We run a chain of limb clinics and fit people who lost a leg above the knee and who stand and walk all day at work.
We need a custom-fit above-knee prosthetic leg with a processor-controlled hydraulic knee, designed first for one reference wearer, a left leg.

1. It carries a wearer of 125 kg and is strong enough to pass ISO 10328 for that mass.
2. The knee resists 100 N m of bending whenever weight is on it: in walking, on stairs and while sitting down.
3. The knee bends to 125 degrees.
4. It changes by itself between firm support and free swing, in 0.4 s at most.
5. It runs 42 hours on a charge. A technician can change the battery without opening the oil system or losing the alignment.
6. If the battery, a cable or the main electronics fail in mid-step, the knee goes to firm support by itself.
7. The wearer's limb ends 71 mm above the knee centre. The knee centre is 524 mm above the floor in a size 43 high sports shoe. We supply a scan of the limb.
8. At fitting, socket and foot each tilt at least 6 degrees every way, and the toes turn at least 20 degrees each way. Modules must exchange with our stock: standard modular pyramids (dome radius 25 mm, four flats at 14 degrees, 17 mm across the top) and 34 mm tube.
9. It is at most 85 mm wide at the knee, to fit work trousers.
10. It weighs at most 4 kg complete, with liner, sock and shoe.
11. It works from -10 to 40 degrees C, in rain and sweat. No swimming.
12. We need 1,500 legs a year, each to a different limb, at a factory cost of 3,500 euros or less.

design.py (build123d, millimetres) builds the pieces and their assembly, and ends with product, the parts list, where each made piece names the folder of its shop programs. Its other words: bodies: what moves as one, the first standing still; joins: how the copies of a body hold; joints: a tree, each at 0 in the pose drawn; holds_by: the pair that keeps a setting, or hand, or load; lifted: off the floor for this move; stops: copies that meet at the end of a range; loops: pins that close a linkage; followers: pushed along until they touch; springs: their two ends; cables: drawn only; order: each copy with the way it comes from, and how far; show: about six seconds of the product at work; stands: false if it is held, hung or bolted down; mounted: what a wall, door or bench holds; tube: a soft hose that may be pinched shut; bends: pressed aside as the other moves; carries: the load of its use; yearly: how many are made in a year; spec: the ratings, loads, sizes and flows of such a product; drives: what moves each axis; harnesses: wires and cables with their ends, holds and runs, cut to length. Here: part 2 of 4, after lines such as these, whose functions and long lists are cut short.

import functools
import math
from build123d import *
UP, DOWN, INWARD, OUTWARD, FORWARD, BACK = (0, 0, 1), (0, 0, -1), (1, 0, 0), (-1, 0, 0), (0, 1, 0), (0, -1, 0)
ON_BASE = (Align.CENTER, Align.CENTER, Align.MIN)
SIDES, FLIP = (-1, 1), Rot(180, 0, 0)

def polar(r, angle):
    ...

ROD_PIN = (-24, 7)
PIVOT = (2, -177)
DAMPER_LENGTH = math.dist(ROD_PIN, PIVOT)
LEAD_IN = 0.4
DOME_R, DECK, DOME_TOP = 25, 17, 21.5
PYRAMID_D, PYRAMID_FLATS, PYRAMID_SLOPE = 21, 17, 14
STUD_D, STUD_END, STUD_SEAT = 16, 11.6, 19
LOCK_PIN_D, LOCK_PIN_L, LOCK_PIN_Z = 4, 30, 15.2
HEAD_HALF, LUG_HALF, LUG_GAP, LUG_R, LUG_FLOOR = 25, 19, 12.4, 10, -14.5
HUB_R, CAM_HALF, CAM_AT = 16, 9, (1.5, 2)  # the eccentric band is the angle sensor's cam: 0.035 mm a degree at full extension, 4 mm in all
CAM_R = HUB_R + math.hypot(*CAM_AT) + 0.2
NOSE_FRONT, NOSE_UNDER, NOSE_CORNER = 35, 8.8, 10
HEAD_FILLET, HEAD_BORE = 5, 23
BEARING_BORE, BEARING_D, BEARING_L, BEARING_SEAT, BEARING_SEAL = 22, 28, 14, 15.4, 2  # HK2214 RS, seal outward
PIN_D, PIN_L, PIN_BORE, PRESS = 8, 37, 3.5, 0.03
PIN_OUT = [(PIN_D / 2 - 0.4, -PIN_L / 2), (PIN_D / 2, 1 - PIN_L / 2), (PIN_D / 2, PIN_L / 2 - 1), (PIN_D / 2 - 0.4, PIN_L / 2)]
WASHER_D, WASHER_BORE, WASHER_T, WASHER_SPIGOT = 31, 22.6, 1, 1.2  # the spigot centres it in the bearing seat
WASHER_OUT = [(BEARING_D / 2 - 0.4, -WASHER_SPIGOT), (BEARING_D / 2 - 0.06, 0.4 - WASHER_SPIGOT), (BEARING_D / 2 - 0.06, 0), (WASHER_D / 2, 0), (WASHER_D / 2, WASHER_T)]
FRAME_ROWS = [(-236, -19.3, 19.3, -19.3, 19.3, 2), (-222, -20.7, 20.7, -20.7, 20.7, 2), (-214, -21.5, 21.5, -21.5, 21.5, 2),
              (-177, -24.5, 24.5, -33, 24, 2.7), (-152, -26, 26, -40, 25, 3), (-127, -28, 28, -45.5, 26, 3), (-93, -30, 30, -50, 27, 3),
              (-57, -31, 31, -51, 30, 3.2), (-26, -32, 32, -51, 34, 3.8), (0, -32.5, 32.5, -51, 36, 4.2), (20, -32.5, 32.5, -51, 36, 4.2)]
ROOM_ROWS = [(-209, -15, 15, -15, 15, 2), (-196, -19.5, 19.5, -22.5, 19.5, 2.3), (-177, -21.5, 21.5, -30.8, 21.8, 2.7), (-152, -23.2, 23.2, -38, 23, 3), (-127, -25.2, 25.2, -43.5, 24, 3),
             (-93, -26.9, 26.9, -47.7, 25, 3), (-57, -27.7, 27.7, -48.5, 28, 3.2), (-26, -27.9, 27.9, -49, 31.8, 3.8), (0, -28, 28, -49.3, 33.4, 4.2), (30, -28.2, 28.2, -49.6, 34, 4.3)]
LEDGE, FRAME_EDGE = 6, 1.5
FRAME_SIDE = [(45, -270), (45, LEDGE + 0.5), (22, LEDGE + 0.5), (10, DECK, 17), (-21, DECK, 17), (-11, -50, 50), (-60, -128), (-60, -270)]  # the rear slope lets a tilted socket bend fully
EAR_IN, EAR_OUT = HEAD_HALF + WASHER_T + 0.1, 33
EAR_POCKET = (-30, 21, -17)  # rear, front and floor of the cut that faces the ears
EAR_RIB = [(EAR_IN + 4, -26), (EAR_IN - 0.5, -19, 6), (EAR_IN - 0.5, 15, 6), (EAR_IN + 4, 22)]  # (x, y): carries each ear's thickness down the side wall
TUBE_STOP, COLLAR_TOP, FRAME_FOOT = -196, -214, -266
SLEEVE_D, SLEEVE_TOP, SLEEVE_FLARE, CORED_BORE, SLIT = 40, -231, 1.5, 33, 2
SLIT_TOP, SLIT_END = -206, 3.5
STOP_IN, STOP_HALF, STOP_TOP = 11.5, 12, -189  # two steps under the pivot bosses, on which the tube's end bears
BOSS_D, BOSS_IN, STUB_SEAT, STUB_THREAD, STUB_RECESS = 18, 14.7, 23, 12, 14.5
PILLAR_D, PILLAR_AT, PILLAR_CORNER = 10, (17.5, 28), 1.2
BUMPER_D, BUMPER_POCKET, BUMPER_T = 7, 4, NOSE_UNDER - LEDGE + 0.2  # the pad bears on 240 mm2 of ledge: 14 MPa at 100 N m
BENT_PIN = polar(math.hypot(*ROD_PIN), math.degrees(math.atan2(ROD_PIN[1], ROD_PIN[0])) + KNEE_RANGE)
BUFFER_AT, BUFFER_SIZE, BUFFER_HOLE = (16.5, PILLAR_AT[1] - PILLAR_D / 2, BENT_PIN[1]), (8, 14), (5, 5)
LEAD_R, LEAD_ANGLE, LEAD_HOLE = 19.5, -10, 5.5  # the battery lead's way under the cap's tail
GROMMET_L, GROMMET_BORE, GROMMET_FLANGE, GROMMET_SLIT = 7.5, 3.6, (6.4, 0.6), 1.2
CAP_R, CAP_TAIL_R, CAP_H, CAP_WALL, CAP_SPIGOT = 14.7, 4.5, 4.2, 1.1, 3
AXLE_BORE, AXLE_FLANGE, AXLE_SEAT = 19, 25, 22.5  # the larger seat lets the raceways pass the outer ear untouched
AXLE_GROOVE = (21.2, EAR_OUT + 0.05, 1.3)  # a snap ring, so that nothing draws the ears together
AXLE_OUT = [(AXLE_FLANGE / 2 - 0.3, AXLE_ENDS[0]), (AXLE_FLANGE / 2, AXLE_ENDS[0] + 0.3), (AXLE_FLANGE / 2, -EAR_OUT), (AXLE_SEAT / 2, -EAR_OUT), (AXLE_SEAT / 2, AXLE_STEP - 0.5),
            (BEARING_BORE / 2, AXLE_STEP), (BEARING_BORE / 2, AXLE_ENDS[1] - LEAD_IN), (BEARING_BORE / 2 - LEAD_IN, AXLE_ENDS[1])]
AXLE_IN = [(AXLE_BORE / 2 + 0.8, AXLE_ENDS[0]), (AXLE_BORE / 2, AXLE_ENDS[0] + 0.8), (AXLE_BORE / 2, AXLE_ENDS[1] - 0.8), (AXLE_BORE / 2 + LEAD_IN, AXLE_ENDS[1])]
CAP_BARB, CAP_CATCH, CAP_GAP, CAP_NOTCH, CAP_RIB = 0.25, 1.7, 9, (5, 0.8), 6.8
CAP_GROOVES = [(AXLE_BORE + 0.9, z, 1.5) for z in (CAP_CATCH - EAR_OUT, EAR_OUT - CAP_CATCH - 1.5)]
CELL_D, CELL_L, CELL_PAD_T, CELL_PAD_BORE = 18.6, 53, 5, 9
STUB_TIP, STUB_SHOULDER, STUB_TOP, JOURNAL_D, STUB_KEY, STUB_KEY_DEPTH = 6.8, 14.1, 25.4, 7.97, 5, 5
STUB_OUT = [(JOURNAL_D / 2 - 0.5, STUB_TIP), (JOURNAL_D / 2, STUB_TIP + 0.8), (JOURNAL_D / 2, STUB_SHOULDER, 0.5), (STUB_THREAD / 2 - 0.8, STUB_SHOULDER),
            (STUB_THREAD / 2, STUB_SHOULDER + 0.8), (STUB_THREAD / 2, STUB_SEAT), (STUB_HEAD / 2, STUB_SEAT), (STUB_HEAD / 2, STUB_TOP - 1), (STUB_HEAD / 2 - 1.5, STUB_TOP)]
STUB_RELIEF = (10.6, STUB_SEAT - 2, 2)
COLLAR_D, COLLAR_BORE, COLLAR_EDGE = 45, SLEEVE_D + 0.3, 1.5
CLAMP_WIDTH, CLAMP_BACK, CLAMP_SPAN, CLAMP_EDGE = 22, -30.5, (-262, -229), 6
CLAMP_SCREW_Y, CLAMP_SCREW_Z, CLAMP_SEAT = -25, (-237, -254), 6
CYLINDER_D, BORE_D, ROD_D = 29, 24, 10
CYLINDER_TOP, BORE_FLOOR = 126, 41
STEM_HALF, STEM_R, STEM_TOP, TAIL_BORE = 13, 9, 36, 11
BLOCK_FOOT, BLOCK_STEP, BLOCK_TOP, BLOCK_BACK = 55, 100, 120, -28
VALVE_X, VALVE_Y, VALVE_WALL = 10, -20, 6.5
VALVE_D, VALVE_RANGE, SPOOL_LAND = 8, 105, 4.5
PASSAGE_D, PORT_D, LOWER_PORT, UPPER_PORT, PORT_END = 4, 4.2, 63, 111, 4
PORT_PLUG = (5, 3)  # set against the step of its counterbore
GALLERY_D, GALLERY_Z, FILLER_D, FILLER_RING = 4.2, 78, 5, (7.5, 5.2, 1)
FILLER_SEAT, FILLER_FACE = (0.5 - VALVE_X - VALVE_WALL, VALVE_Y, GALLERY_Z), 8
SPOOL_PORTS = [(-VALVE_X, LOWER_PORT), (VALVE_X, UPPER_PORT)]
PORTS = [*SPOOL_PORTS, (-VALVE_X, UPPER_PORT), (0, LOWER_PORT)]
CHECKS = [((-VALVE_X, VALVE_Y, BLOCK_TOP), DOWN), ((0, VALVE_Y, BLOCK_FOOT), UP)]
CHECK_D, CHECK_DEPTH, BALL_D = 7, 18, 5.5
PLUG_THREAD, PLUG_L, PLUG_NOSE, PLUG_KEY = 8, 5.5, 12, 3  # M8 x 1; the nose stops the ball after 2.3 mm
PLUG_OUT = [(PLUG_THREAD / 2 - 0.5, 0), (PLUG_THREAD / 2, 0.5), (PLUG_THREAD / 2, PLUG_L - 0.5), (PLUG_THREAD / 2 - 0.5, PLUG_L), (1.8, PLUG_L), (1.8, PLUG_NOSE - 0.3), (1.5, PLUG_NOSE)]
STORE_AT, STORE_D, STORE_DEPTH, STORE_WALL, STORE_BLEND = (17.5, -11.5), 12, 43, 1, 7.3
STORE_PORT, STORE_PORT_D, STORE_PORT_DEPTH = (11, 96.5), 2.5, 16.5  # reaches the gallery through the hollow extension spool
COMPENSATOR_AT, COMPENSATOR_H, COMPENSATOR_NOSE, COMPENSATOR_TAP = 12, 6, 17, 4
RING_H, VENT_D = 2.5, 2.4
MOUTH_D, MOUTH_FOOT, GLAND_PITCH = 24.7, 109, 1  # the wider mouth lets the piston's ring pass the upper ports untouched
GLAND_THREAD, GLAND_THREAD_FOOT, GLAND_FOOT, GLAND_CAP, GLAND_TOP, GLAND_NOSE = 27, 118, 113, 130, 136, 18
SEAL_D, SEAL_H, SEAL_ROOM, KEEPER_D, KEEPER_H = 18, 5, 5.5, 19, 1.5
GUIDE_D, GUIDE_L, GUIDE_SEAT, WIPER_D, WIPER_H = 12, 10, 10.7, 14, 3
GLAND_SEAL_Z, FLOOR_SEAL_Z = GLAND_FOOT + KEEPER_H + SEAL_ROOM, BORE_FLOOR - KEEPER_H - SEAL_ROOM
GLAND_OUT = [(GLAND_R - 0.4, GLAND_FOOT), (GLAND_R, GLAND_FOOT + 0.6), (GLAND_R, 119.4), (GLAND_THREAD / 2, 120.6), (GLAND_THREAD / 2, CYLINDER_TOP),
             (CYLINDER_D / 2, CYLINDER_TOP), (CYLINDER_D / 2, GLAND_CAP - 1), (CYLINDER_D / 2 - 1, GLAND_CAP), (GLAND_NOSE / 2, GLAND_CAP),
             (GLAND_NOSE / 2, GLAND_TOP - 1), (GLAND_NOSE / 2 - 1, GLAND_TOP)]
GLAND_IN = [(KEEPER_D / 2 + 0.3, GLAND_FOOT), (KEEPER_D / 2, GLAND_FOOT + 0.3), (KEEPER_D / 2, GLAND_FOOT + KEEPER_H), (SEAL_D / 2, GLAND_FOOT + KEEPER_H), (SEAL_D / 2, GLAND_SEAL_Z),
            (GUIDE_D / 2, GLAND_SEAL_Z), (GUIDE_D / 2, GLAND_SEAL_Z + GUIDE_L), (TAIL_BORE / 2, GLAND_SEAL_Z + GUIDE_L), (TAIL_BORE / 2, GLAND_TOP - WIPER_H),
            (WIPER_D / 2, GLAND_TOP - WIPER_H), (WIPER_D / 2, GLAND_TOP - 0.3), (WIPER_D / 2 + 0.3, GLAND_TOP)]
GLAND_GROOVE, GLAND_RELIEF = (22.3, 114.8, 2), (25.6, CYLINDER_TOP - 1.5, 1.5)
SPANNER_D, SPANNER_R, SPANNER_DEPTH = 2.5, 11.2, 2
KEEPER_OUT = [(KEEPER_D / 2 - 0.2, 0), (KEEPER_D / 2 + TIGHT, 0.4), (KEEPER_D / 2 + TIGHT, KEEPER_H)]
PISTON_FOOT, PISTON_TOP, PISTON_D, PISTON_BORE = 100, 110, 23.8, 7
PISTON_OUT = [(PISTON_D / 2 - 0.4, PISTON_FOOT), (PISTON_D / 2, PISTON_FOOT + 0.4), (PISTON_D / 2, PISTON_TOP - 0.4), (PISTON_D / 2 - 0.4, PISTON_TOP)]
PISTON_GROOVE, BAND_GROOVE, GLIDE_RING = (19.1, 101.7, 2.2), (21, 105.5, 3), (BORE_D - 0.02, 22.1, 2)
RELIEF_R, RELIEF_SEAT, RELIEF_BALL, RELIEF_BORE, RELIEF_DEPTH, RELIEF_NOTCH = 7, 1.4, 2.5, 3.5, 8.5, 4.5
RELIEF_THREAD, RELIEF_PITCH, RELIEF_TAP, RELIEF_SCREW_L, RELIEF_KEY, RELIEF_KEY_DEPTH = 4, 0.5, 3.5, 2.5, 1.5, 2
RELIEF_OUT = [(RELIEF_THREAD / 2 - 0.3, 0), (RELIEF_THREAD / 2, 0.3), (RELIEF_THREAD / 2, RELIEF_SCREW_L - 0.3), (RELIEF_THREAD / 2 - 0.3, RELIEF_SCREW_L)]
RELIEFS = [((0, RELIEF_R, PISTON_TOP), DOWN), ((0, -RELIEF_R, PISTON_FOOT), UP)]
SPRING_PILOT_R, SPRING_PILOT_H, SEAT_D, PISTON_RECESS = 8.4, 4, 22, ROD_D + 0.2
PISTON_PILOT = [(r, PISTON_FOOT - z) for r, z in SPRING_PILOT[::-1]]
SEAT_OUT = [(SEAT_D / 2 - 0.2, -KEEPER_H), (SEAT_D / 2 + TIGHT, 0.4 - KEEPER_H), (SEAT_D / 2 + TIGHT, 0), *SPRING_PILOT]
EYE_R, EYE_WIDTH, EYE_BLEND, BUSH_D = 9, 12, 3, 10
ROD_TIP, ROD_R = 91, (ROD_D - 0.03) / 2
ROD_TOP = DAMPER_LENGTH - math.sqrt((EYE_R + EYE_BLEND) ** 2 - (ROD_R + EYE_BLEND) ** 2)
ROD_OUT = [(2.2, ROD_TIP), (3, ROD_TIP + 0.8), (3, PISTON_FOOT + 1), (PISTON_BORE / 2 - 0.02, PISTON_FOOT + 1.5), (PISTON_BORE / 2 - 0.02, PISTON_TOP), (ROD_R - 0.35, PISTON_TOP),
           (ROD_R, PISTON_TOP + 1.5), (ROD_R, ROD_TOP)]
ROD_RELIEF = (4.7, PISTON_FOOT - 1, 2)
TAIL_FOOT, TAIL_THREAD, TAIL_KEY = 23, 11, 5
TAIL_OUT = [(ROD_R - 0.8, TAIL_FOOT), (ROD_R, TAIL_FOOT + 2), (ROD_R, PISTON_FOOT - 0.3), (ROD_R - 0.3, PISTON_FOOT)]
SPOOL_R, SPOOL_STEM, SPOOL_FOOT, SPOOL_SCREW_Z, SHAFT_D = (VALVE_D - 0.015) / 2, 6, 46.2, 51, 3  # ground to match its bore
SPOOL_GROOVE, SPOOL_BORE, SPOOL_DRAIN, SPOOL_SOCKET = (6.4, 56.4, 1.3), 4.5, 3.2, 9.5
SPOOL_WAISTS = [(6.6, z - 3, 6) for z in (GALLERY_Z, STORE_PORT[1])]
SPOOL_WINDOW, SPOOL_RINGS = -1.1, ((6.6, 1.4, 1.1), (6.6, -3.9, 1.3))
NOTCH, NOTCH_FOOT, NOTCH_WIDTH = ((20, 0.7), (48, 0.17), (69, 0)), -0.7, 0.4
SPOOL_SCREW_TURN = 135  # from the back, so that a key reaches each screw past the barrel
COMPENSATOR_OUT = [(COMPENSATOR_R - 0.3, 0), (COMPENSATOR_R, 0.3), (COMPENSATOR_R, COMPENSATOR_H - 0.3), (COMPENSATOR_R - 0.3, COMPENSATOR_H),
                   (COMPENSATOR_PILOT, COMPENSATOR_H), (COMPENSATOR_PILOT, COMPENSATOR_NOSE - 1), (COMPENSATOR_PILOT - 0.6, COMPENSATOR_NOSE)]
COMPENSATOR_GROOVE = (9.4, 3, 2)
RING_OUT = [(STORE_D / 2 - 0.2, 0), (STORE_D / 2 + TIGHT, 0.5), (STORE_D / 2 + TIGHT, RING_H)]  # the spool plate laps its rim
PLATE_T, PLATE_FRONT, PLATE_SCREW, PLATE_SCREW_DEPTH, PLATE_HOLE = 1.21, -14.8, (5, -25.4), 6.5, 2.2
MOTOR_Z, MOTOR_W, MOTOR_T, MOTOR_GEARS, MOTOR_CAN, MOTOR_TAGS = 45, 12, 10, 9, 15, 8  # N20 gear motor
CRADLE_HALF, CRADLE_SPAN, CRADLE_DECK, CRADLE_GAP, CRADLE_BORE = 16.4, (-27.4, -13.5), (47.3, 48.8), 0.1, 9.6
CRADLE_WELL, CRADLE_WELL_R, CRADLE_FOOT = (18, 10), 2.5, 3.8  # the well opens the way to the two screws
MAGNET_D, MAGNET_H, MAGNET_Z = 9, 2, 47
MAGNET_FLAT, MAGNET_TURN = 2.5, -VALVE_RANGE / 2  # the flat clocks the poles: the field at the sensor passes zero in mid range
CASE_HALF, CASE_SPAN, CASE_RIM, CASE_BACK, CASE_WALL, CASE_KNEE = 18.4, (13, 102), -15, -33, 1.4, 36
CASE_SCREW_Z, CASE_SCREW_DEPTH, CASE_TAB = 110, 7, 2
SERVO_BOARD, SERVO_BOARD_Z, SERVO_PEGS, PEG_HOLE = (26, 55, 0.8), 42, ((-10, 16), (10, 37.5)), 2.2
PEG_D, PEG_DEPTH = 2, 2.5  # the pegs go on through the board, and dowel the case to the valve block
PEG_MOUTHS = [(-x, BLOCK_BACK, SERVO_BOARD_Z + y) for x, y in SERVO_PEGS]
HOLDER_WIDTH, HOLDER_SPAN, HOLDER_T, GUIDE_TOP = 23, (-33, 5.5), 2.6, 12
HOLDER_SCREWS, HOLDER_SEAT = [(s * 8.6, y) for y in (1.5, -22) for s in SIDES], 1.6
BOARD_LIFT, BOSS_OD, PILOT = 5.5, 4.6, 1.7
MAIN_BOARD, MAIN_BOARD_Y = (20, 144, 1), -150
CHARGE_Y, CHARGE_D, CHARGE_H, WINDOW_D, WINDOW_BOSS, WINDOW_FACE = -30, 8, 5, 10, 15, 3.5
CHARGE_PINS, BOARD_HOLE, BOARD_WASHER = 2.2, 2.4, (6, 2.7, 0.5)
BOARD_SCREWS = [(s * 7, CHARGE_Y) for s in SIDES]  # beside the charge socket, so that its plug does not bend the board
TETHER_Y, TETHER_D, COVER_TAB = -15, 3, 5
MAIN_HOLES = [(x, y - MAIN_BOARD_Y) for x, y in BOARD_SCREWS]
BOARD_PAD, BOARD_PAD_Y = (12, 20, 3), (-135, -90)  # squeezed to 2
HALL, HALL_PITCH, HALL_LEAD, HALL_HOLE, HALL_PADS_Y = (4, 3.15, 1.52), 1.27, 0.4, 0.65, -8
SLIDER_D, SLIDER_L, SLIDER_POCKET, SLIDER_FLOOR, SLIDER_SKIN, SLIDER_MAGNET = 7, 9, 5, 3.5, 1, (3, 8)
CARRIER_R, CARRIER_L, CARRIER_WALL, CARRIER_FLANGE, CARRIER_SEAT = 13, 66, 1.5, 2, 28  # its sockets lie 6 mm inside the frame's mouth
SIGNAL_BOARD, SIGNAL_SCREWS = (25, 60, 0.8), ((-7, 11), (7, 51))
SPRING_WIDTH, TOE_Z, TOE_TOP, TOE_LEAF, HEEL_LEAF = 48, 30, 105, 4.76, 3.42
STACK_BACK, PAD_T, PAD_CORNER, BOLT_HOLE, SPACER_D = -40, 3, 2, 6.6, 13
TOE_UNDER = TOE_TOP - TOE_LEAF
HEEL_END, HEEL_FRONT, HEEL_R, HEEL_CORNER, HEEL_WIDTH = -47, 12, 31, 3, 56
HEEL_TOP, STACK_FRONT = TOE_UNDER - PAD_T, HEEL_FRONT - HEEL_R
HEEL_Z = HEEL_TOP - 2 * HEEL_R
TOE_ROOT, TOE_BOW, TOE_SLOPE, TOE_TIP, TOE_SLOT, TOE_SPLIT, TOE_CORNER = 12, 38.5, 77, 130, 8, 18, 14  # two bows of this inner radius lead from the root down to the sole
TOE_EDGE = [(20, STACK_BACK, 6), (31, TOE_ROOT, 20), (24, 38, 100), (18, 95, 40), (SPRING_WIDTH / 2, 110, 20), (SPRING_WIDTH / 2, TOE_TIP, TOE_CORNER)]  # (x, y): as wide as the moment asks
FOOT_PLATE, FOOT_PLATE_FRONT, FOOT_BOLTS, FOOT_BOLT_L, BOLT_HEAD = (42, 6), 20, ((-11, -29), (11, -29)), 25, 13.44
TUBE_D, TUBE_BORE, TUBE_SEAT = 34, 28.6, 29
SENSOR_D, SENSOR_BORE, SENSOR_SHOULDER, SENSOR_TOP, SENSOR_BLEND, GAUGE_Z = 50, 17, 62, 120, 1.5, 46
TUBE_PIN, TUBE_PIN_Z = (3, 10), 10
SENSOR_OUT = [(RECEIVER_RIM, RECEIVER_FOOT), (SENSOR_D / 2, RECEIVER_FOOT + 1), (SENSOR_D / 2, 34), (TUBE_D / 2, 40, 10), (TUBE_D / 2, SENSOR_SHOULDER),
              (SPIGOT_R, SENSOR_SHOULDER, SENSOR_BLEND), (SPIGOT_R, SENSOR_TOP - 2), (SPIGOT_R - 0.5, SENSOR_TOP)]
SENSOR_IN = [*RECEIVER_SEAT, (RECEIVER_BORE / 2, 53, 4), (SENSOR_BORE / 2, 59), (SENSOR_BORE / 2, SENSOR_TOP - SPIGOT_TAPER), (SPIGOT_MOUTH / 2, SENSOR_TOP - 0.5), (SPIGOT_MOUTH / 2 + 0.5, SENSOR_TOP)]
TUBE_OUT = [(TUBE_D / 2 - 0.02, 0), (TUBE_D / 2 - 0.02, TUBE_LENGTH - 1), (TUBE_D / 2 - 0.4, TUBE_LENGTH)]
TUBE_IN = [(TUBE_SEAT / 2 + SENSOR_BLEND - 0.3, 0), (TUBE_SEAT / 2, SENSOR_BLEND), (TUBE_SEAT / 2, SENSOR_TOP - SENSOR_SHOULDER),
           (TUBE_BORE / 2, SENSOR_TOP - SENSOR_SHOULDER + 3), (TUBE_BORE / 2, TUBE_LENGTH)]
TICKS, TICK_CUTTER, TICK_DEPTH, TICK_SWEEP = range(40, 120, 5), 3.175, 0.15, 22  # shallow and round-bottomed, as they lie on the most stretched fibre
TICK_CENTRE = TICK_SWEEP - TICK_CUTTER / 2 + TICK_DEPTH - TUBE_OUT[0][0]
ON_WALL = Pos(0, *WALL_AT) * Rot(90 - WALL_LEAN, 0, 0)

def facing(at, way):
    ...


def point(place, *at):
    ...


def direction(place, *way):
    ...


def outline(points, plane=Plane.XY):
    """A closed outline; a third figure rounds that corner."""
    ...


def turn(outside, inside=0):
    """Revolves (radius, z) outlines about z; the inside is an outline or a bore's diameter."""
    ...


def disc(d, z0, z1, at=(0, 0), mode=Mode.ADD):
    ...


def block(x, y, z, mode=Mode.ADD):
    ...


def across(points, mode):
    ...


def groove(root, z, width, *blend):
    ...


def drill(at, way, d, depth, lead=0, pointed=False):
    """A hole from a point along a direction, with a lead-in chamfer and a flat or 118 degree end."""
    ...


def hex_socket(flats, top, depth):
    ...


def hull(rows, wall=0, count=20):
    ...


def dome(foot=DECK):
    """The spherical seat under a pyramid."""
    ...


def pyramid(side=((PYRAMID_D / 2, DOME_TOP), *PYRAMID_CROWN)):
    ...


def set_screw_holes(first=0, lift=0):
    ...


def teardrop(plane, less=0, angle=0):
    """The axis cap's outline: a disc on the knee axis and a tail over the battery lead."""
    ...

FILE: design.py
# ---- Knee
def head_side(half):
    """The head seen along the knee axis, as far out as its cam, its lugs or its hubs."""
    lugs = half < HEAD_HALF
    top, (at, r) = DECK if lugs else HUB_R, (CAM_AT, CAM_R) if half == CAM_HALF else ((0, 0), HUB_R)
    with BuildSketch() as side:
        with Locations(at):
            Circle(r)
        add(outline([(ROD_PIN[0] * lugs, NOSE_UNDER), (NOSE_FRONT, NOSE_UNDER), (NOSE_FRONT, top, 5), (ROD_PIN[0] * lugs, top)]))
        if lugs:
            with Locations(ROD_PIN):
                Circle(LUG_R)
            with Locations((0, top)):
                Rectangle(80, 10, align=(Align.CENTER, Align.MIN), mode=Mode.SUBTRACT)
            fillet(side.vertices().sort_by_distance((-HUB_R, 0, 0))[0], HEAD_FILLET)
        fillet(side.vertices().sort_by_distance((r, NOSE_UNDER, 0))[0], HEAD_FILLET)
    return side.sketch


def head_plan():
    return outline([(-HEAD_HALF, -40), (HEAD_HALF, -40), (HEAD_HALF, NOSE_FRONT, NOSE_CORNER), (-HEAD_HALF, NOSE_FRONT, NOSE_CORNER)])


def make_knee_head():
    with BuildPart() as head:
        for half in (CAM_HALF, LUG_HALF, HEAD_HALF):
            extrude(Plane.YZ * head_side(half), half, both=True)
        extrude(head_plan(), 30, both=True, mode=Mode.INTERSECT)
        dome()
        block((-LUG_GAP / 2, LUG_GAP / 2), (-40, LUG_FLOOR), (-30, 30), Mode.SUBTRACT)
        disc(PYRAMID_D + 0.1, STUD_SEAT, DOME_TOP, mode=Mode.SUBTRACT)
        drill((0, 0, STUD_SEAT), DOWN, STUD_D, STUD_SEAT)
        drill((0, LUG_FLOOR, LOCK_PIN_Z), FORWARD, LOCK_PIN_D, LOCK_PIN_L, pointed=True)
        drill((-HEAD_HALF, 0, 0), INWARD, HEAD_BORE, 2 * HEAD_HALF)
        for s in SIDES:
            drill((s * HEAD_HALF, 0, 0), (-s, 0, 0), BEARING_D - PRESS, BEARING_SEAT, LEAD_IN)
            drill((s * LUG_HALF, *ROD_PIN), (-s, 0, 0), PIN_D - PRESS, LUG_HALF, LEAD_IN)
    return head.part


@functools.cache
def frame_outside():
    with BuildPart() as outside:
        add(hull(FRAME_ROWS))
        extrude(outline(FRAME_SIDE, Plane.YZ), 50, both=True, mode=Mode.INTERSECT)
        fillet(outside.edges().filter_by(lambda edge: edge.bounding_box().min.Z > PIVOT[1]).filter_by(GeomType.BSPLINE), FRAME_EDGE)
        disc(SLEEVE_D, FRAME_FOOT, COLLAR_TOP)
        extrude(teardrop(Plane.YZ, -0.3, LEAD_ANGLE), EAR_OUT, both=True)  # seats of the caps
        with Locations(ON_WALL * Pos(0, CHARGE_Y, -WINDOW_FACE)):
            Cylinder(WINDOW_BOSS / 2, 8, align=ON_BASE)
        with Locations(ON_WALL * Pos(0, TETHER_Y, -WINDOW_FACE)):
            Cylinder(TETHER_D, 8, align=ON_BASE)
    return outside.part


@functools.cache
def frame_room():
    """The hollow, which widens all the way up so that its core draws."""
    with BuildPart() as room:
        add(hull(ROOM_ROWS, count=28))
        for s in SIDES:
            with BuildSketch(Plane.YZ.offset(s * BOSS_IN)):  # pivot bosses
                with Locations((PIVOT[0], PIVOT[1] - 25)):
                    SlotCenterToCenter(50, BOSS_D, rotation=90)
            extrude(amount=s * 20, mode=Mode.SUBTRACT)
            block(sorted((s * STOP_IN, s * 30)), (-STOP_HALF, STOP_HALF), (FRAME_FOOT, STOP_TOP), Mode.SUBTRACT)
            with BuildSketch(Plane.XY.offset(40)):  # pillars under the bumper
                with Locations((s * (PILLAR_AT[0] + PILLAR_D), PILLAR_AT[1] + PILLAR_D)):
                    RectangleRounded(3 * PILLAR_D, 3 * PILLAR_D, PILLAR_CORNER)
            extrude(amount=-180, mode=Mode.SUBTRACT)
            extrude(outline([(s * x, *rest) for x, *rest in EAR_RIB], Plane.XY.offset(40)), -180, mode=Mode.SUBTRACT)
        with Locations(ON_WALL * Pos(0, 0, -5)):  # flat for the sensor holder
            Box(2 * PILLAR_AT[0], 100, 10, mode=Mode.SUBTRACT)
    return room.part


def ear_pocket():
    rear, front, _ = EAR_POCKET
    return outline([(-EAR_IN, rear), (EAR_IN, rear), (EAR_IN, front, 4.8), (-EAR_IN, front, 4.8)])


def make_frame():
    with BuildPart() as frame:
        add(frame_outside())
        add(frame_room(), mode=Mode.SUBTRACT)
        drill((0, 0, FRAME_FOOT), UP, TUBE_D, TUBE_STOP - FRAME_FOOT, LEAD_IN)
        drill((0, 0, TUBE_STOP), UP, CARRIER_SEAT, CARRIER_FLANGE)
        block((-SLIT / 2, SLIT / 2), (-30, 0), (FRAME_FOOT, SLIT_TOP), Mode.SUBTRACT)
        drill((0, 0, SLIT_TOP), BACK, SLIT_END, 30)
        extrude(Pos(0, 0, EAR_POCKET[2]) * ear_pocket(), 40, mode=Mode.SUBTRACT)
        block((-EAR_IN, EAR_IN), (0, 45), (LEDGE, 30), Mode.SUBTRACT)
        for s, seat in zip(SIDES, (AXLE_SEAT, BEARING_BORE)):
            drill((s * EAR_OUT, 0, 0), (-s, 0, 0), seat - PRESS, 10, LEAD_IN)
            drill((s * STUB_SEAT, *PIVOT), (s, 0, 0), STUB_RECESS, 5)
            drill((s * STUB_SEAT, *PIVOT), (-s, 0, 0), STUB_THREAD, 12)
            drill((s * PILLAR_AT[0], PILLAR_AT[1], LEDGE), DOWN, BUMPER_D, BUMPER_POCKET)
            drill((s * BUFFER_AT[0], *BUFFER_AT[1:]), FORWARD, *BUFFER_HOLE)
        drill((-EAR_OUT, *polar(LEAD_R, LEAD_ANGLE)), INWARD, LEAD_HOLE, 9, LEAD_IN)
        for x, y in HOLDER_SCREWS:
            drill(point(ON_WALL, x, y, 1), direction(ON_WALL, *DOWN), 2.4, 8)
            drill(point(ON_WALL, x, y, -HOLDER_SEAT), direction(ON_WALL, *DOWN), 4.6, 5)
        for y, d in ((CHARGE_Y, WINDOW_D), (TETHER_Y, TETHER_D)):
            drill(point(ON_WALL, 0, y, -WINDOW_FACE), direction(ON_WALL, *UP), d, 8)
    return frame.part


def collar_plan():
    with BuildSketch() as plan:
        Circle(COLLAR_D / 2)
        Rectangle(CLAMP_WIDTH, -CLAMP_BACK, align=(Align.CENTER, Align.MAX))
        fillet(plan.vertices().group_by(Axis.Y)[1], 6)
        fillet(plan.vertices().group_by(Axis.Y)[0], 3)
    return plan.sketch


def make_collar():
    bore, (low, high) = COLLAR_BORE / 2, CLAMP_SPAN
    with BuildPart() as collar:
        extrude(Pos(0, 0, low) * collar_plan(), high - low)
        across([(CLAMP_BACK, low, CLAMP_EDGE), (COLLAR_D, low), (COLLAR_D, high), (CLAMP_BACK, high, CLAMP_EDGE)], Mode.INTERSECT)
        disc(COLLAR_D, FRAME_FOOT, COLLAR_TOP)
        fillet(collar.edges().sort_by(Axis.Z)[0], COLLAR_EDGE)
        disc(COLLAR_BORE, FRAME_FOOT, SLEEVE_TOP, mode=Mode.SUBTRACT)
        with Locations((0, 0, SLEEVE_TOP)):
            Cone(bore, bore + SLEEVE_FLARE, COLLAR_TOP - SLEEVE_TOP, align=ON_BASE, mode=Mode.SUBTRACT)
        block((-SLIT / 2, SLIT / 2), (CLAMP_BACK, 0), (FRAME_FOOT, COLLAR_TOP), Mode.SUBTRACT)
        for z in CLAMP_SCREW_Z:
            drill((-CLAMP_SEAT, CLAMP_SCREW_Y, z), OUTWARD, 9, 15)
            drill((0, CLAMP_SCREW_Y, z), OUTWARD, 5.5, 15)
            drill((0, CLAMP_SCREW_Y, z), INWARD, 5, 15)
    return collar.part


def make_axle():
    with BuildPart() as axle:
        turn(AXLE_OUT, AXLE_IN)
        groove(*AXLE_GROOVE)
        for d, z, width in CAP_GROOVES:
            disc(d, z, z + width, mode=Mode.SUBTRACT)
    return axle.part


def make_rod_pin():
    with BuildPart() as pin:
        turn(PIN_OUT, PIN_BORE)
    return pin.part


def make_pivot_stub():
    with BuildPart() as stub:
        turn(STUB_OUT)
        groove(*STUB_RELIEF)
        drill((0, 0, STUB_TOP), DOWN, STUB_KEY + 0.1, STUB_KEY_DEPTH + 1.5, pointed=True)
        hex_socket(STUB_KEY, STUB_TOP, STUB_KEY_DEPTH)
    return stub.part


def cap_dome(less):
    with BuildPart() as shell:
        extrude(teardrop(Plane.XY, less), CAP_H - less, taper=4)
        fillet(shell.edges().group_by(Axis.Z)[-1], 2.8 - less)
    return shell.part


def make_axis_cap():
    """Four fingers snap into the axle's groove: about 20 N on, and 50 N off with a blade in the notch."""
    r, roof, half = AXLE_BORE / 2 + 0.05, CAP_H - CAP_WALL, CAP_GAP / 2
    gap = outline([(-half, roof), (-half - 0.1, -CAP_SPIGOT), (half + 0.1, -CAP_SPIGOT), (half, roof)], Plane.YZ)
    with BuildPart() as fingers:
        turn([(r - 0.2, -CAP_SPIGOT), (r + CAP_BARB, -CAP_CATCH - CAP_BARB), (r, -CAP_CATCH), (r, roof - 1.2), (r + CAP_BARB + 0.05, roof)], [(r - 0.95, -CAP_SPIGOT), (r - 1.05, roof)])
        for angle in (0, 90):
            extrude(Rot(0, 0, angle) * gap, CAP_R, both=True, mode=Mode.SUBTRACT)
    with BuildPart() as rib:  # presses the cell's pad, and is open toward the lead
        turn([(CAP_RIB, -CAP_SPIGOT), (CAP_RIB + 0.1, roof)], [(CAP_RIB - 0.8, -CAP_SPIGOT), (CAP_RIB - 0.9, roof)])
        extrude(gap, CAP_R, mode=Mode.SUBTRACT)
    with BuildPart() as cap:
        add(cap_dome(0))
        add(cap_dome(CAP_WALL), mode=Mode.SUBTRACT)
        with Locations((-CAP_R, 0, 0)):
            Box(4, *CAP_NOTCH, align=ON_BASE, mode=Mode.SUBTRACT)
        add([fingers.part, rib.part])
    return cap.part


def grommet_form():
    r, (flange, height) = LEAD_HOLE / 2 + 0.1, GROMMET_FLANGE
    with BuildPart() as form:
        turn([(r - 0.35, -GROMMET_L), (r, 1 - GROMMET_L), (r + 0.1, 0), (flange / 2, 0), (flange / 2, height)])
    return form.part


def make_lead_grommet():
    """Slit, so that it goes round the battery lead after the plug has passed the hole."""
    bore, half, (flange, height) = GROMMET_BORE / 2, GROMMET_SLIT / 2, GROMMET_FLANGE
    with BuildPart() as grommet:
        add(grommet_form())
        revolve(outline([(0, -GROMMET_L), (bore - 0.1, -GROMMET_L), (bore, 0), (bore + 0.4, height), (0, height)], Plane.XZ), Axis.Z, mode=Mode.SUBTRACT)
        extrude(outline([(-half, -GROMMET_L), (half, -GROMMET_L), (half + 0.1, height), (-half - 0.1, height)], Plane.XZ), -flange, mode=Mode.SUBTRACT)
    return grommet.part


def make_bumper():
    """A pad over the whole ledge, cut back at the cam, with a peg in each pillar."""
    half, back, r = HEAD_HALF - 0.5, PILLAR_AT[1] - PILLAR_D / 2, BUMPER_D / 2 + 0.05
    side = [(CAM_HALF, back + 4, 2), (CAM_HALF + 4, back, 2), (half, back, 1), (half, NOSE_FRONT, NOSE_CORNER - 2)]
    with BuildPart() as bumper:
        extrude(outline(side + [(-x, *rest) for x, *rest in side[::-1]]), BUMPER_T)
        draft(bumper.faces().filter_by(Plane.XY, reverse=True), Plane.XY, 3)
        with Locations(*[Pos(s * PILLAR_AT[0], PILLAR_AT[1]) * FLIP for s in SIDES]):
            Cone(r + 0.05, r, BUMPER_POCKET - 1, align=ON_BASE)
        chamfer(bumper.edges().group_by(Axis.Z)[0], 0.5)
    return bumper.part


def make_flexion_buffer():
    """A cradle for one lug of the head, with a peg for the pillar."""
    r, lug = BUFFER_HOLE[0] / 2 + 0.05, BUFFER_AT[1] - BENT_PIN[0]
    with BuildPart() as buffer:
        with BuildSketch():
            RectangleRounded(*BUFFER_SIZE, 1)
        extrude(amount=LUG_R, taper=1)
        with Locations((0, 0, lug)):
            Cylinder(LUG_R, 2 * BUFFER_SIZE[0], rotation=(0, 90, 0), mode=Mode.SUBTRACT)
        with Locations(FLIP):
            Cone(r + 0.05, r, BUFFER_HOLE[1] - 0.5, align=ON_BASE)
        chamfer(buffer.edges().group_by(Axis.Z)[0], 0.5)
    return buffer.part


def make_ring(outer, inner, height):
    with BuildPart() as ring:
        disc(outer, 0, height)
        disc(inner, 0, height, mode=Mode.SUBTRACT)
    return ring.part


def make_thrust_washer():
    with BuildPart() as washer:
        turn(WASHER_OUT, WASHER_BORE)
    return washer.part


def make_cell_pad():
    return make_ring(AXLE_BORE, CELL_PAD_BORE, CELL_PAD_T)


# ---- Damper
def block_plan(upper):
    """Cylinder and valve block seen along the rod; the lower block has the compensator's boss."""
    r, half, shoulder, boss = CYLINDER_D / 2, VALVE_X + VALVE_WALL, VALVE_Y + 2, STORE_D / 2 + STORE_WALL
    tangent = math.degrees(math.atan2(shoulder, half) + math.acos(r / math.hypot(half, shoulder)))
    x, y = polar(r, tangent)
    store, apart, reach = Vector(STORE_AT), math.hypot(*STORE_AT), boss + STORE_BLEND
    swing = math.degrees(math.acos((apart ** 2 + (r + STORE_BLEND) ** 2 - reach ** 2) / (2 * apart * (r + STORE_BLEND))))
    front = store.rotate(Axis.Z, swing).normalized() * (r + STORE_BLEND)  # the centres of its two blends
    rear = Vector(half + STORE_BLEND, store.Y - math.sqrt(reach ** 2 - (half + STORE_BLEND - store.X) ** 2))
    with BuildSketch() as plan:
        with BuildLine():
            back = Polyline((-x, y), (-half, shoulder), (-half, BLOCK_BACK), (half, BLOCK_BACK), (half, shoulder if upper else rear.Y))
            if upper:
                side = Line(back @ 1, (x, y))
            else:
                side = back
                for end in (store + (rear - store) * boss / reach, store + (front - store) * boss / reach, front.normalized() * r):
                    side = TangentArc(side @ 1, end, tangent=side % 1)
            ThreePointArc(side @ 1, (0, r), (-x, y))
        make_face()
        fillet(plan.vertices().group_by(Axis.Y)[0], VALVE_WALL if upper else 3.5)
    return plan.sketch


def stem_side():
    """The cylinder's lower end seen along its pivot."""
    r = CYLINDER_D / 2 + 1
    with BuildSketch() as side:
        Circle(STEM_R)
        add(outline([(STEM_R, 0), (STEM_R, STEM_TOP - 8, 8), (r, STEM_TOP), (-r, STEM_TOP), (-STEM_R, STEM_TOP - 8, 8), (-STEM_R, 0)]))
    return side.sketch


def make_cylinder():
    """The flexion spool stands on the outer side, the extension spool on the inner, and the gallery runs across the block."""
    with BuildPart() as cylinder:
        extrude(Plane.YZ * stem_side(), STEM_HALF, both=True)
        disc(CYLINDER_D, -STEM_R, STEM_TOP, mode=Mode.INTERSECT)
        disc(CYLINDER_D, STEM_TOP, CYLINDER_TOP)
        extrude(Pos(0, 0, BLOCK_FOOT) * block_plan(False), BLOCK_STEP - BLOCK_FOOT)
        extrude(Pos(0, 0, BLOCK_STEP) * block_plan(True), BLOCK_TOP - BLOCK_STEP)
        drill((0, 0, CYLINDER_TOP), DOWN, GLAND_THREAD, CYLINDER_TOP - GLAND_THREAD_FOOT)
        drill((0, 0, GLAND_THREAD_FOOT), DOWN, MOUTH_D, GLAND_THREAD_FOOT - MOUTH_FOOT, LEAD_IN)
        drill((0, 0, MOUTH_FOOT), DOWN, BORE_D, MOUTH_FOOT - BORE_FLOOR, 0.25)
        for d, floor in ((SEAT_D, BORE_FLOOR - KEEPER_H), (SEAL_D, FLOOR_SEAL_Z), (GUIDE_D, FLOOR_SEAL_Z - GUIDE_SEAT), (TAIL_BORE, -STEM_R - 1)):
            disc(d, floor, BORE_FLOOR, mode=Mode.SUBTRACT)
        for s in SIDES:
            drill((s * STEM_HALF, 0, 0), (-s, 0, 0), BUSH_D, STEM_HALF, LEAD_IN)
            drill((s * PLATE_SCREW[0], PLATE_SCREW[1], BLOCK_FOOT), UP, 2, PLATE_SCREW_DEPTH)
        for x, z in SPOOL_PORTS:
            drill((x, VALVE_Y, BLOCK_FOOT), UP, VALVE_D, z + SPOOL_LAND + 1 - BLOCK_FOOT, LEAD_IN, True)
        for x, z in PORTS:
            drill((x, BLOCK_BACK, z), FORWARD, PORT_D, -BLOCK_BACK - PORT_END, pointed=True)
        for x, z in (*PORTS, STORE_PORT):
            drill((x, BLOCK_BACK, z), FORWARD, *PORT_PLUG)
        for mouth, way in CHECKS:
            drill(mouth, way, CHECK_D, CHECK_DEPTH, pointed=True)
            drill(mouth, way, PLUG_THREAD, PLUG_L + 0.3)
        drill(*CHECKS[0], PASSAGE_D, BLOCK_TOP - BLOCK_FOOT)
        drill(*CHECKS[1], PASSAGE_D, GALLERY_Z - BLOCK_FOOT, pointed=True)
        drill((*STORE_AT, BLOCK_FOOT), UP, STORE_D, STORE_DEPTH, LEAD_IN)
        drill((STORE_PORT[0], BLOCK_BACK, STORE_PORT[1]), FORWARD, STORE_PORT_D, STORE_PORT_DEPTH, pointed=True)
        for mouth in PEG_MOUTHS:
            drill(mouth, FORWARD, PEG_D, PEG_DEPTH)
        drill((-VALVE_X - VALVE_WALL, VALVE_Y, GALLERY_Z), INWARD, GALLERY_D, 2 * VALVE_X + VALVE_WALL)
        drill((-VALVE_X - VALVE_WALL, VALVE_Y, GALLERY_Z), INWARD, FILLER_D, VALVE_WALL)
        drill(FILLER_SEAT, OUTWARD, FILLER_FACE, 2)
        drill((0, BLOCK_BACK, CASE_SCREW_Z), FORWARD, 3, CASE_SCREW_DEPTH)
    return cylinder.part

def make_gland():
    with BuildPart() as gland:
        turn(GLAND_OUT, GLAND_IN)
        groove(*GLAND_GROOVE)
        groove(*GLAND_RELIEF)
        for s in SIDES:
            drill((s * SPANNER_R, 0, GLAND_CAP), DOWN, SPANNER_D, SPANNER_DEPTH, pointed=True)
    return gland.part


def make_seal_keeper():
    with BuildPart() as keeper:
        turn(KEEPER_OUT, TAIL_BORE)
    return keeper.part


def make_spring_seat():
    """It also keeps the lower rod seal."""
    with BuildPart() as seat:
        turn(SEAT_OUT, TAIL_BORE)
    return seat.part


def make_piston():
    with BuildPart() as piston:
        turn(PISTON_PILOT + PISTON_OUT, PISTON_BORE)
        groove(*PISTON_GROOVE)
        groove(*BAND_GROOVE)
        drill((0, 0, PISTON_FOOT), DOWN, PISTON_RECESS, SPRING_PILOT_H)
        drill(RELIEFS[1][0], DOWN, RELIEF_NOTCH, SPRING_PILOT_H)
        for mouth, way in RELIEFS:
            drill(mouth, way, RELIEF_BORE, RELIEF_DEPTH, pointed=True)
            drill(mouth, way, RELIEF_THREAD, RELIEF_TAP)
            drill(mouth, way, RELIEF_SEAT, 2 * RELIEF_DEPTH)
    return piston.part


def make_relief_screw():
    """Hollow: the oil leaves through its key socket."""
    with BuildPart() as screw:
        turn(RELIEF_OUT, RELIEF_KEY + 0.05)
        hex_socket(RELIEF_KEY, RELIEF_KEY_DEPTH, RELIEF_KEY_DEPTH)
    return screw.part


def make_piston_rod():
    """One piece with its eye, whose flats hold it while the tail rod is tightened to 10 N m."""
    with BuildPart() as rod:
        with BuildSketch(Plane.XZ) as side:
            with Locations((0, DAMPER_LENGTH)):
                Circle(EYE_R)
                Rectangle(EYE_R, 2 * EYE_R, align=(Align.MIN, Align.CENTER), mode=Mode.INTERSECT)
            add(outline([(0, ROD_TIP), *ROD_OUT[:-1], (ROD_R, DAMPER_LENGTH), (0, DAMPER_LENGTH)]))
            fillet(side.vertices().sort_by_distance((ROD_R, ROD_TOP, 0))[0], EYE_BLEND)
        revolve(axis=Axis.Z)
        groove(*ROD_RELIEF)
        Box(EYE_WIDTH, 40, 500, mode=Mode.INTERSECT)
        for s in SIDES:
            drill((s * EYE_WIDTH / 2, 0, DAMPER_LENGTH), (-s, 0, 0), BUSH_D, EYE_WIDTH / 2, LEAD_IN)
    return rod.part


def make_tail_rod():
    with BuildPart() as rod:
        turn(TAIL_OUT)
        drill((0, 0, PISTON_FOOT), DOWN, 5, TAIL_THREAD + 3, pointed=True)
        drill((0, 0, PISTON_FOOT), DOWN, 6, TAIL_THREAD)
        drill((0, 0, TAIL_FOOT), UP, TAIL_KEY + 0.1, TAIL_KEY + 1.5, pointed=True)
        hex_socket(TAIL_KEY, TAIL_FOOT + TAIL_KEY, TAIL_KEY)
    return rod.part


def spool_side(port):
    top = port + SPOOL_LAND
    return [(SPOOL_STEM / 2 - 0.3, SPOOL_FOOT), (SPOOL_STEM / 2, SPOOL_FOOT + 0.3), (SPOOL_STEM / 2, BLOCK_FOOT + 0.05), (SPOOL_R, BLOCK_FOOT + 0.05), (SPOOL_R, top - 0.5), (SPOOL_R - 0.3, top)]


def spool_screw_seat(side):
    return Rot(0, 0, side * SPOOL_SCREW_TURN) * facing((0, -SPOOL_STEM / 2, SPOOL_SCREW_Z), BACK)


def notch_floors():
    return [Edge.make_three_point_arc(*[polar(SPOOL_R - depth, window - angle) for angle, depth in NOTCH]) for window in (90, 270)]


def magnet_flat(top, gap=0):
    with Locations(Rot(0, 0, MAGNET_TURN)):
        block((MAGNET_FLAT + gap, 5), (-5, 5), (top - 5, top), Mode.SUBTRACT)


def make_spool(side, port):
    """Two opposed windows pass the oil of the swing and are shut from 60 degrees on; from there the notches meter the stance."""
    top = port + SPOOL_LAND
    with BuildPart() as spool:
        turn(spool_side(port))
        groove(*SPOOL_GROOVE)
        for root, z, width in SPOOL_RINGS:
            groove(root, port + z, width)
        drill((0, 0, top), DOWN, SPOOL_BORE, top - min(port + SPOOL_WINDOW, GALLERY_Z) + SPOOL_BORE / 2, pointed=True)
        drill((0, -VALVE_D, port + SPOOL_WINDOW), FORWARD, PASSAGE_D, 2 * VALVE_D)
        for floor in notch_floors():
            with BuildSketch(Plane.XY.offset(port + NOTCH_FOOT)):
                with BuildLine():
                    add(floor)
                    Polyline(floor @ 0, floor @ 0 * 2, floor @ 1 * 2, floor @ 1)
                make_face()
            extrude(amount=NOTCH_WIDTH, dir=UP, mode=Mode.SUBTRACT)
        if port > GALLERY_Z:
            for root, z, width in SPOOL_WAISTS:
                groove(root, z, width)
                drill((-VALVE_D, 0, z + width / 2), INWARD, SPOOL_DRAIN, 2 * VALVE_D)
        drill((0, 0, SPOOL_FOOT), UP, SHAFT_D, SPOOL_SOCKET, pointed=True)
        drill((0, 0, SPOOL_SCREW_Z), direction(spool_screw_seat(side), *UP), 2, VALVE_D)
        magnet_flat(MAGNET_Z + MAGNET_H)
    return spool.part


def make_flexion_spool():
    return make_spool(-1, LOWER_PORT)


def make_extension_spool():
    return make_spool(1, UPPER_PORT)


def make_check_plug():
    with BuildPart() as plug:
        turn(PLUG_OUT)
        drill((0, 0, 0), UP, PLUG_KEY + 0.1, PLUG_KEY + 0.5, pointed=True)
        hex_socket(PLUG_KEY, PLUG_KEY - 0.5, PLUG_KEY)
    return plug.part


def make_vent_ring():
    with BuildPart() as ring:
        turn(RING_OUT, VENT_D)
    return ring.part


def make_compensator():
    with BuildPart() as piston:
        turn(COMPENSATOR_OUT)
        groove(*COMPENSATOR_GROOVE)
        drill((0, 0, COMPENSATOR_NOSE), DOWN, 1.6, COMPENSATOR_TAP + 1.5, pointed=True)
        drill((0, 0, COMPENSATOR_NOSE), DOWN, 2, COMPENSATOR_TAP)
    return piston.part


def make_spool_plate():
    half = VALVE_X + VALVE_WALL - 0.5
    with BuildPart() as plate:
        extrude(outline([(-half, BLOCK_BACK, 3), (half, BLOCK_BACK, 3), (half, PLATE_FRONT, 3), (-half, PLATE_FRONT, 3)]), PLATE_T)
        for s in SIDES:
            disc(SPOOL_STEM + 0.4, 0, PLATE_T, (s * VALVE_X, VALVE_Y), Mode.SUBTRACT)
            disc(PLATE_HOLE, 0, PLATE_T, (s * PLATE_SCREW[0], PLATE_SCREW[1]), Mode.SUBTRACT)
    return plate.part


def cradle_plan():
    back, front = CRADLE_SPAN
    with BuildSketch() as plan:
        add(outline([(-CRADLE_HALF, back, 0.5), (CRADLE_HALF, back, 0.5), (CRADLE_HALF, front, 0.5), (-CRADLE_HALF, front, 0.5)]))
        Circle(CYLINDER_D / 2 + CRADLE_GAP, mode=Mode.SUBTRACT)
    return plan.sketch


def cradle_foot():
    with BuildSketch() as foot:
        with Locations((0, PLATE_SCREW[1])):
            SlotCenterToCenter(2 * PLATE_SCREW[0], CRADLE_FOOT)
    return foot.sketch


def make_motor_cradle():
    """Its foot stands on the spool plate, and the plate's screws hold both."""
    low, top, (under, over), half = MOTOR_Z - MOTOR_GEARS, BLOCK_FOOT - PLATE_T, CRADLE_DECK, MOTOR_T / 2 + CRADLE_GAP
    with BuildPart() as cradle:
        extrude(Pos(0, 0, low) * cradle_plan(), over - low)
        extrude(Pos(0, 0, over) * cradle_foot(), top - over)
        with BuildSketch(Plane.XY.offset(low)):
            with Locations((0, CRADLE_SPAN[0])):
                RectangleRounded(*CRADLE_WELL, CRADLE_WELL_R)
        extrude(amount=under - low, mode=Mode.SUBTRACT)
        for s in SIDES:
            block((s * VALVE_X - half, s * VALVE_X + half), (BLOCK_BACK, 0), (low, MOTOR_Z), Mode.SUBTRACT)
            disc(CRADLE_BORE, low, top, (s * VALVE_X, VALVE_Y), Mode.SUBTRACT)
            disc(PLATE_HOLE, low, top, (s * PLATE_SCREW[0], PLATE_SCREW[1]), Mode.SUBTRACT)
    return cradle.part


def make_spring(wire, outer, coils, free, fitted):
    """The room that the coil takes"""
    return make_ring(outer, outer - 2 * wire, fitted)


def case_body(less):
    half, low, high, back = CASE_HALF - less, CASE_SPAN[0] + less, CASE_SPAN[1] - less, CASE_BACK + less
    with BuildPart() as body:
        extrude(outline([(-half, low), (half, low), (half, high), (-half, high)], Plane.XZ.offset(-CASE_RIM)), 20, taper=1)
        extrude(outline([(0, 0), (back + 7, 0), (back, CASE_KNEE, 60), (back, 110), (0, 110)], Plane.YZ), 30, both=True, mode=Mode.INTERSECT)
        fillet(body.edges().filter_by(lambda e: e.center().Y < CASE_RIM - 1 and (abs(e.center().X) > 1 or not low + 2 < e.center().Z < high - 2)), 4.4 - less)
    return body.part


def case_notch(low, high, back):
    return outline([(CASE_RIM, low - 0.4), (CASE_RIM, high + 0.4), (back, high, 4), (back, low, 4)], Plane.YZ)


def case_openings():
    with BuildPart() as openings:
        across([(CASE_RIM, BLOCK_STEP - 3.3), (CASE_RIM, CASE_SPAN[1] + 1), (BLOCK_BACK, CASE_SPAN[1] + 1), (BLOCK_BACK, BLOCK_STEP - 3)], Mode.ADD)
        extrude(case_notch(GALLERY_Z - 5.5, GALLERY_Z + 5.5, VALVE_Y - 5.5), -CASE_HALF - 1)  # round the filler screw
        extrude(case_notch(BLOCK_FOOT - 2, BLOCK_TOP, VALVE_Y - 3.5), CASE_HALF + 1)  # round the compensator's boss
    return openings.part


def make_servo_case():
    tab = [(-5, CASE_SPAN[1] - 2), (5, CASE_SPAN[1] - 2), (5, CASE_SCREW_Z + 5, 4.5), (-5, CASE_SCREW_Z + 5, 4.5)]
    with BuildPart() as case:
        add(case_body(0))
        extrude(outline(tab, Plane.XZ.offset(-BLOCK_BACK)), CASE_TAB)
        add(case_body(CASE_WALL), mode=Mode.SUBTRACT)
        add(case_openings(), mode=Mode.SUBTRACT)
        with Locations(*[facing((x, CASE_BACK + CASE_WALL, z), FORWARD) for x, _, z in PEG_MOUTHS]):
            Cone(PEG_D / 2 + 0.06, PEG_D / 2 - 0.01, BLOCK_BACK + PEG_DEPTH - CASE_BACK - CASE_WALL, align=ON_BASE)
        drill((0, CASE_BACK, CASE_SCREW_Z), FORWARD, 3.4, 10)
    return case.part


# ---- Electronics
def make_sensor_holder():
    half, (low, high), knee = HOLDER_WIDTH / 2, HOLDER_SPAN, HOLDER_SCREWS[-1][1]
    with BuildPart() as holder:
        with BuildSketch():
            add(outline([(-half, low, 2), (half, low, 2), (half, high, 3), (-half, high, 3)]))
            with Locations((0, low)):  # fork round the charge socket
                SlotCenterToCenter(2 * (CHARGE_Y - low), CHARGE_D + 0.8, rotation=90, mode=Mode.SUBTRACT)
            with Locations((0, TETHER_Y)):
                Circle(TETHER_D / 2 + 1, mode=Mode.SUBTRACT)
            with Locations((0, HALL_PADS_Y)):
                Rectangle(HALL[0] + 0.1, 2, mode=Mode.SUBTRACT)
        extrude(amount=HOLDER_T)
        across([(knee - 2, 0), (low, 0), (low, 1.2)], Mode.SUBTRACT)  # the wall leans in here
        block((-HALL[0] / 2 - 0.05, HALL[0] / 2 + 0.05), (HALL_PADS_Y, HALL[1] / 2 + 0.05), (0, HALL[2] + 0.08), Mode.SUBTRACT)
        with Locations((0, 0, HOLDER_T)):
            Cone(SLIDER_D / 2 + 1.6, SLIDER_D / 2 + 1.4, GUIDE_TOP - HOLDER_T, align=ON_BASE)
            Cone(SLIDER_D / 2 + 0.06, SLIDER_D / 2 + 0.15, GUIDE_TOP - HOLDER_T, align=ON_BASE, mode=Mode.SUBTRACT)
        for x, y in BOARD_SCREWS:
            block(sorted((x, 1.2 * x)), (y, knee), (HOLDER_T, BOARD_LIFT - 0.5))
        with Locations(*[(x, y, HOLDER_T) for x, y in HOLDER_SCREWS + BOARD_SCREWS]):
            Cone(BOSS_OD / 2 + 0.1, BOSS_OD / 2, BOARD_LIFT - HOLDER_T, align=ON_BASE)
            Cylinder(PILOT / 2, 20, mode=Mode.SUBTRACT)
    return holder.part


def make_angle_slider():
    r, seat = SLIDER_D / 2, SLIDER_L - SLIDER_FLOOR
    with BuildPart() as slider:
        turn([(r, 0), (r - 0.08, SLIDER_L - 0.4), (r - 0.5, SLIDER_L)])
        Cone(SLIDER_POCKET / 2 + 0.03, SLIDER_POCKET / 2 - 0.05, seat, align=ON_BASE, mode=Mode.SUBTRACT)
        disc(SLIDER_MAGNET[0] - 0.09, seat, SLIDER_L - SLIDER_SKIN, mode=Mode.SUBTRACT)
    return slider.part


def carrier_body(less):
    r = CARRIER_R - less
    flange = [(r, 1)] if less else [(r, -CARRIER_FLANGE - 0.3), (CARRIER_SEAT / 2 - 0.1, -CARRIER_FLANGE), (CARRIER_SEAT / 2 - 0.1, 1)]
    with BuildPart() as body:
        turn([(r, -CARRIER_L - 1), *flange])
        extrude(outline([(0, less - CARRIER_L), (20, less - CARRIER_L + 0.2), (20, -less - 0.2), (0, -less)], Plane.YZ), 20, both=True, mode=Mode.INTERSECT)
    return body.part


def carrier_hollow():
    with BuildPart() as hollow:
        add(carrier_body(CARRIER_WALL))
        with Locations(*[facing((x, 0, y - CARRIER_L), FORWARD) for x, y in SIGNAL_SCREWS]):
            Cone(BOSS_OD / 2, BOSS_OD / 2 + 0.2, CARRIER_R, align=ON_BASE, mode=Mode.SUBTRACT)
    return hollow.part


def make_beeper_carrier():
    with BuildPart() as carrier:
        add(carrier_body(0))
        add(carrier_hollow(), mode=Mode.SUBTRACT)
        with Locations(*[facing((x, 0, y - CARRIER_L), FORWARD) for x, y in SIGNAL_SCREWS]):
            Cone(PILOT / 2 + 0.04, PILOT / 2 - 0.04, 7, align=ON_BASE, mode=Mode.SUBTRACT)
    return carrier.part


def make_board(size, holes, d):
    width, length, thickness = size
    with BuildPart() as board:
        with BuildSketch():
            Rectangle(width, length, align=(Align.CENTER, Align.MIN))
            with Locations(*holes):
                Circle(d / 2, mode=Mode.SUBTRACT)
        extrude(amount=thickness)
    return board.part


def make_main_board():
    with BuildPart() as board:
        add(make_board(MAIN_BOARD, MAIN_HOLES, BOARD_HOLE))
        with Locations((0, HALL_PADS_Y - MAIN_BOARD_Y)), GridLocations(HALL_PITCH, 0, 3, 1):
            Hole(HALL_HOLE / 2)
    return board.part


def make_servo_board():
    return make_board(SERVO_BOARD, SERVO_PEGS, PEG_HOLE)


def make_beeper_board():
    return make_board(SIGNAL_BOARD, SIGNAL_SCREWS, BOARD_HOLE)


def make_charge_cover():
    """A plug with a tab for the finger; when open it hangs by its strap on a stud that is buttoned through the wall."""
    r, stud, reach = WINDOW_D / 2 + 0.25, TETHER_D / 2, CHARGE_Y - TETHER_Y
    with BuildPart() as button:
        turn([(stud - 0.6, -WINDOW_FACE - 1.8), (stud + 0.4, -WINDOW_FACE - 0.3), (stud, -WINDOW_FACE), (stud + 0.05, 0)])
    with BuildPart() as cover:
        turn([(r - 0.5, -3), (r, -2.4), (r, 0), (WINDOW_BOSS / 2, 0), (WINDOW_BOSS / 2, 1), (WINDOW_BOSS / 2 - 1.5, 1.5)])
        disc(WINDOW_D - 3, -3, 0, mode=Mode.SUBTRACT)
        with BuildSketch():
            SlotCenterPoint((0, reach / 2), (0, reach), TETHER_D + 2)
            with Locations((0, WINDOW_BOSS / 2)):
                RectangleRounded(8, 2 * COVER_TAB, 3)
        extrude(amount=1)
        add(Pos(0, reach) * button.part)
    return cover.part


def make_board_pad():
    with BuildPart() as pad:
        with BuildSketch():
            RectangleRounded(*BOARD_PAD[:2], PAD_CORNER)
        extrude(amount=BOARD_PAD[2])
    return pad.part


# ---- Tube and foot
def make_tube():
    with BuildPart() as tube:
        turn(TUBE_OUT, TUBE_IN)
        with Locations(*[(0, TICK_CENTRE, z) for z in TICKS]):  # height scale
            Torus(TICK_SWEEP, TICK_CUTTER / 2, mode=Mode.SUBTRACT)
        drill((-TUBE_D, 0, TUBE_PIN_Z), INWARD, TUBE_PIN[0], 2 * TUBE_D)
    return tube.part


def make_ankle_sensor():
    """Pyramid receiver with a thin measuring wall, which carries the gauges inside."""
    with BuildPart() as sensor:
        turn(SENSOR_OUT, SENSOR_IN)
        set_screw_holes()
        drill((-TUBE_D, 0, SENSOR_SHOULDER + TUBE_PIN_Z), INWARD, TUBE_PIN[0], 2 * TUBE_D)
    return sensor.part


def foot_plate_plan():
    half = FOOT_PLATE[0] / 2
    return outline([(-half, STACK_BACK, 8), (half, STACK_BACK, 8), (half, FOOT_PLATE_FRONT, 18), (-half, FOOT_PLATE_FRONT, 18)])


def foot_plate_casting():
    with BuildPart() as casting:
        extrude(Pos(0, 0, DECK) * foot_plate_plan(), -FOOT_PLATE[1])
        dome()
        pyramid()
    return casting.part


def make_foot_plate():
    with BuildPart() as plate:
        add(foot_plate_casting())
        with Locations(*[(x, y, DECK) for x, y in FOOT_BOLTS]):
            CounterSinkHole(BOLT_HOLE / 2, BOLT_HEAD / 2, counter_sink_angle=90)
    return plate.part


def toe_plan(edge):
    with BuildSketch() as plan:
        add(outline(edge + [(-x, *rest) for x, *rest in edge[::-1]]))
        with Locations(*FOOT_BOLTS):
            Circle(BOLT_HOLE / 2, mode=Mode.SUBTRACT)
        with Locations((0, edge[-1][1])):
            SlotOverall(2 * TOE_SPLIT, TOE_SLOT, rotation=90, mode=Mode.SUBTRACT)
    return plan.sketch


def toe_line():
    """The middle of the toe leaf, seen from the side."""
    r, top = TOE_BOW + TOE_LEAF / 2, TOE_TOP - TOE_LEAF / 2
    cos, sin = polar(1, TOE_SLOPE)
    with BuildLine() as line:
        root = Line((STACK_BACK, top), (TOE_ROOT, top))
        upper = JernArc(root @ 1, root % 1, r, -TOE_SLOPE)
        slope = PolarLine(upper @ 1, (TOE_UNDER - TOE_Z - 2 * r * (1 - cos)) / sin, -TOE_SLOPE)
        lower = JernArc(slope @ 1, slope % 1, r, TOE_SLOPE)
        Line(lower @ 1, (TOE_TIP, TOE_Z + TOE_LEAF / 2))
    return line.wire()


def make_toe_spring():
    with BuildPart() as spring:
        with BuildSketch(Plane.YZ):
            SlotArc(toe_line(), TOE_LEAF)
        extrude(amount=SPRING_WIDTH, both=True)
        extrude(toe_plan(TOE_EDGE), TOE_TOP + 1, mode=Mode.INTERSECT)
    return spring.part


def make_heel_spring():
    with BuildPart() as spring:
        with BuildSketch(Plane.YZ):
            with Locations((STACK_FRONT, HEEL_Z + HEEL_R)):
                Circle(HEEL_R)
                Circle(HEEL_R - HEEL_LEAF, mode=Mode.SUBTRACT)
                Rectangle(2 * HEEL_R, 4 * HEEL_R, align=(Align.MAX, Align.CENTER), mode=Mode.SUBTRACT)
            for end, under in ((HEEL_END, HEEL_Z), (STACK_BACK, HEEL_TOP - HEEL_LEAF)):
                with Locations((end, under)):
                    Rectangle(STACK_FRONT - end, HEEL_LEAF, align=Align.MIN)
        extrude(amount=HEEL_WIDTH / 2, both=True)
        fillet(spring.edges().filter_by(Axis.Z), HEEL_CORNER)
        for x, y in FOOT_BOLTS:
            drill((x, y, HEEL_TOP), DOWN, BOLT_HOLE, HEEL_LEAF)
    return spring.part


def make_pad_spacer():
    """The foot bolts clamp through these, not through the rubber."""
    return make_ring(SPACER_D, BOLT_HOLE, PAD_T)
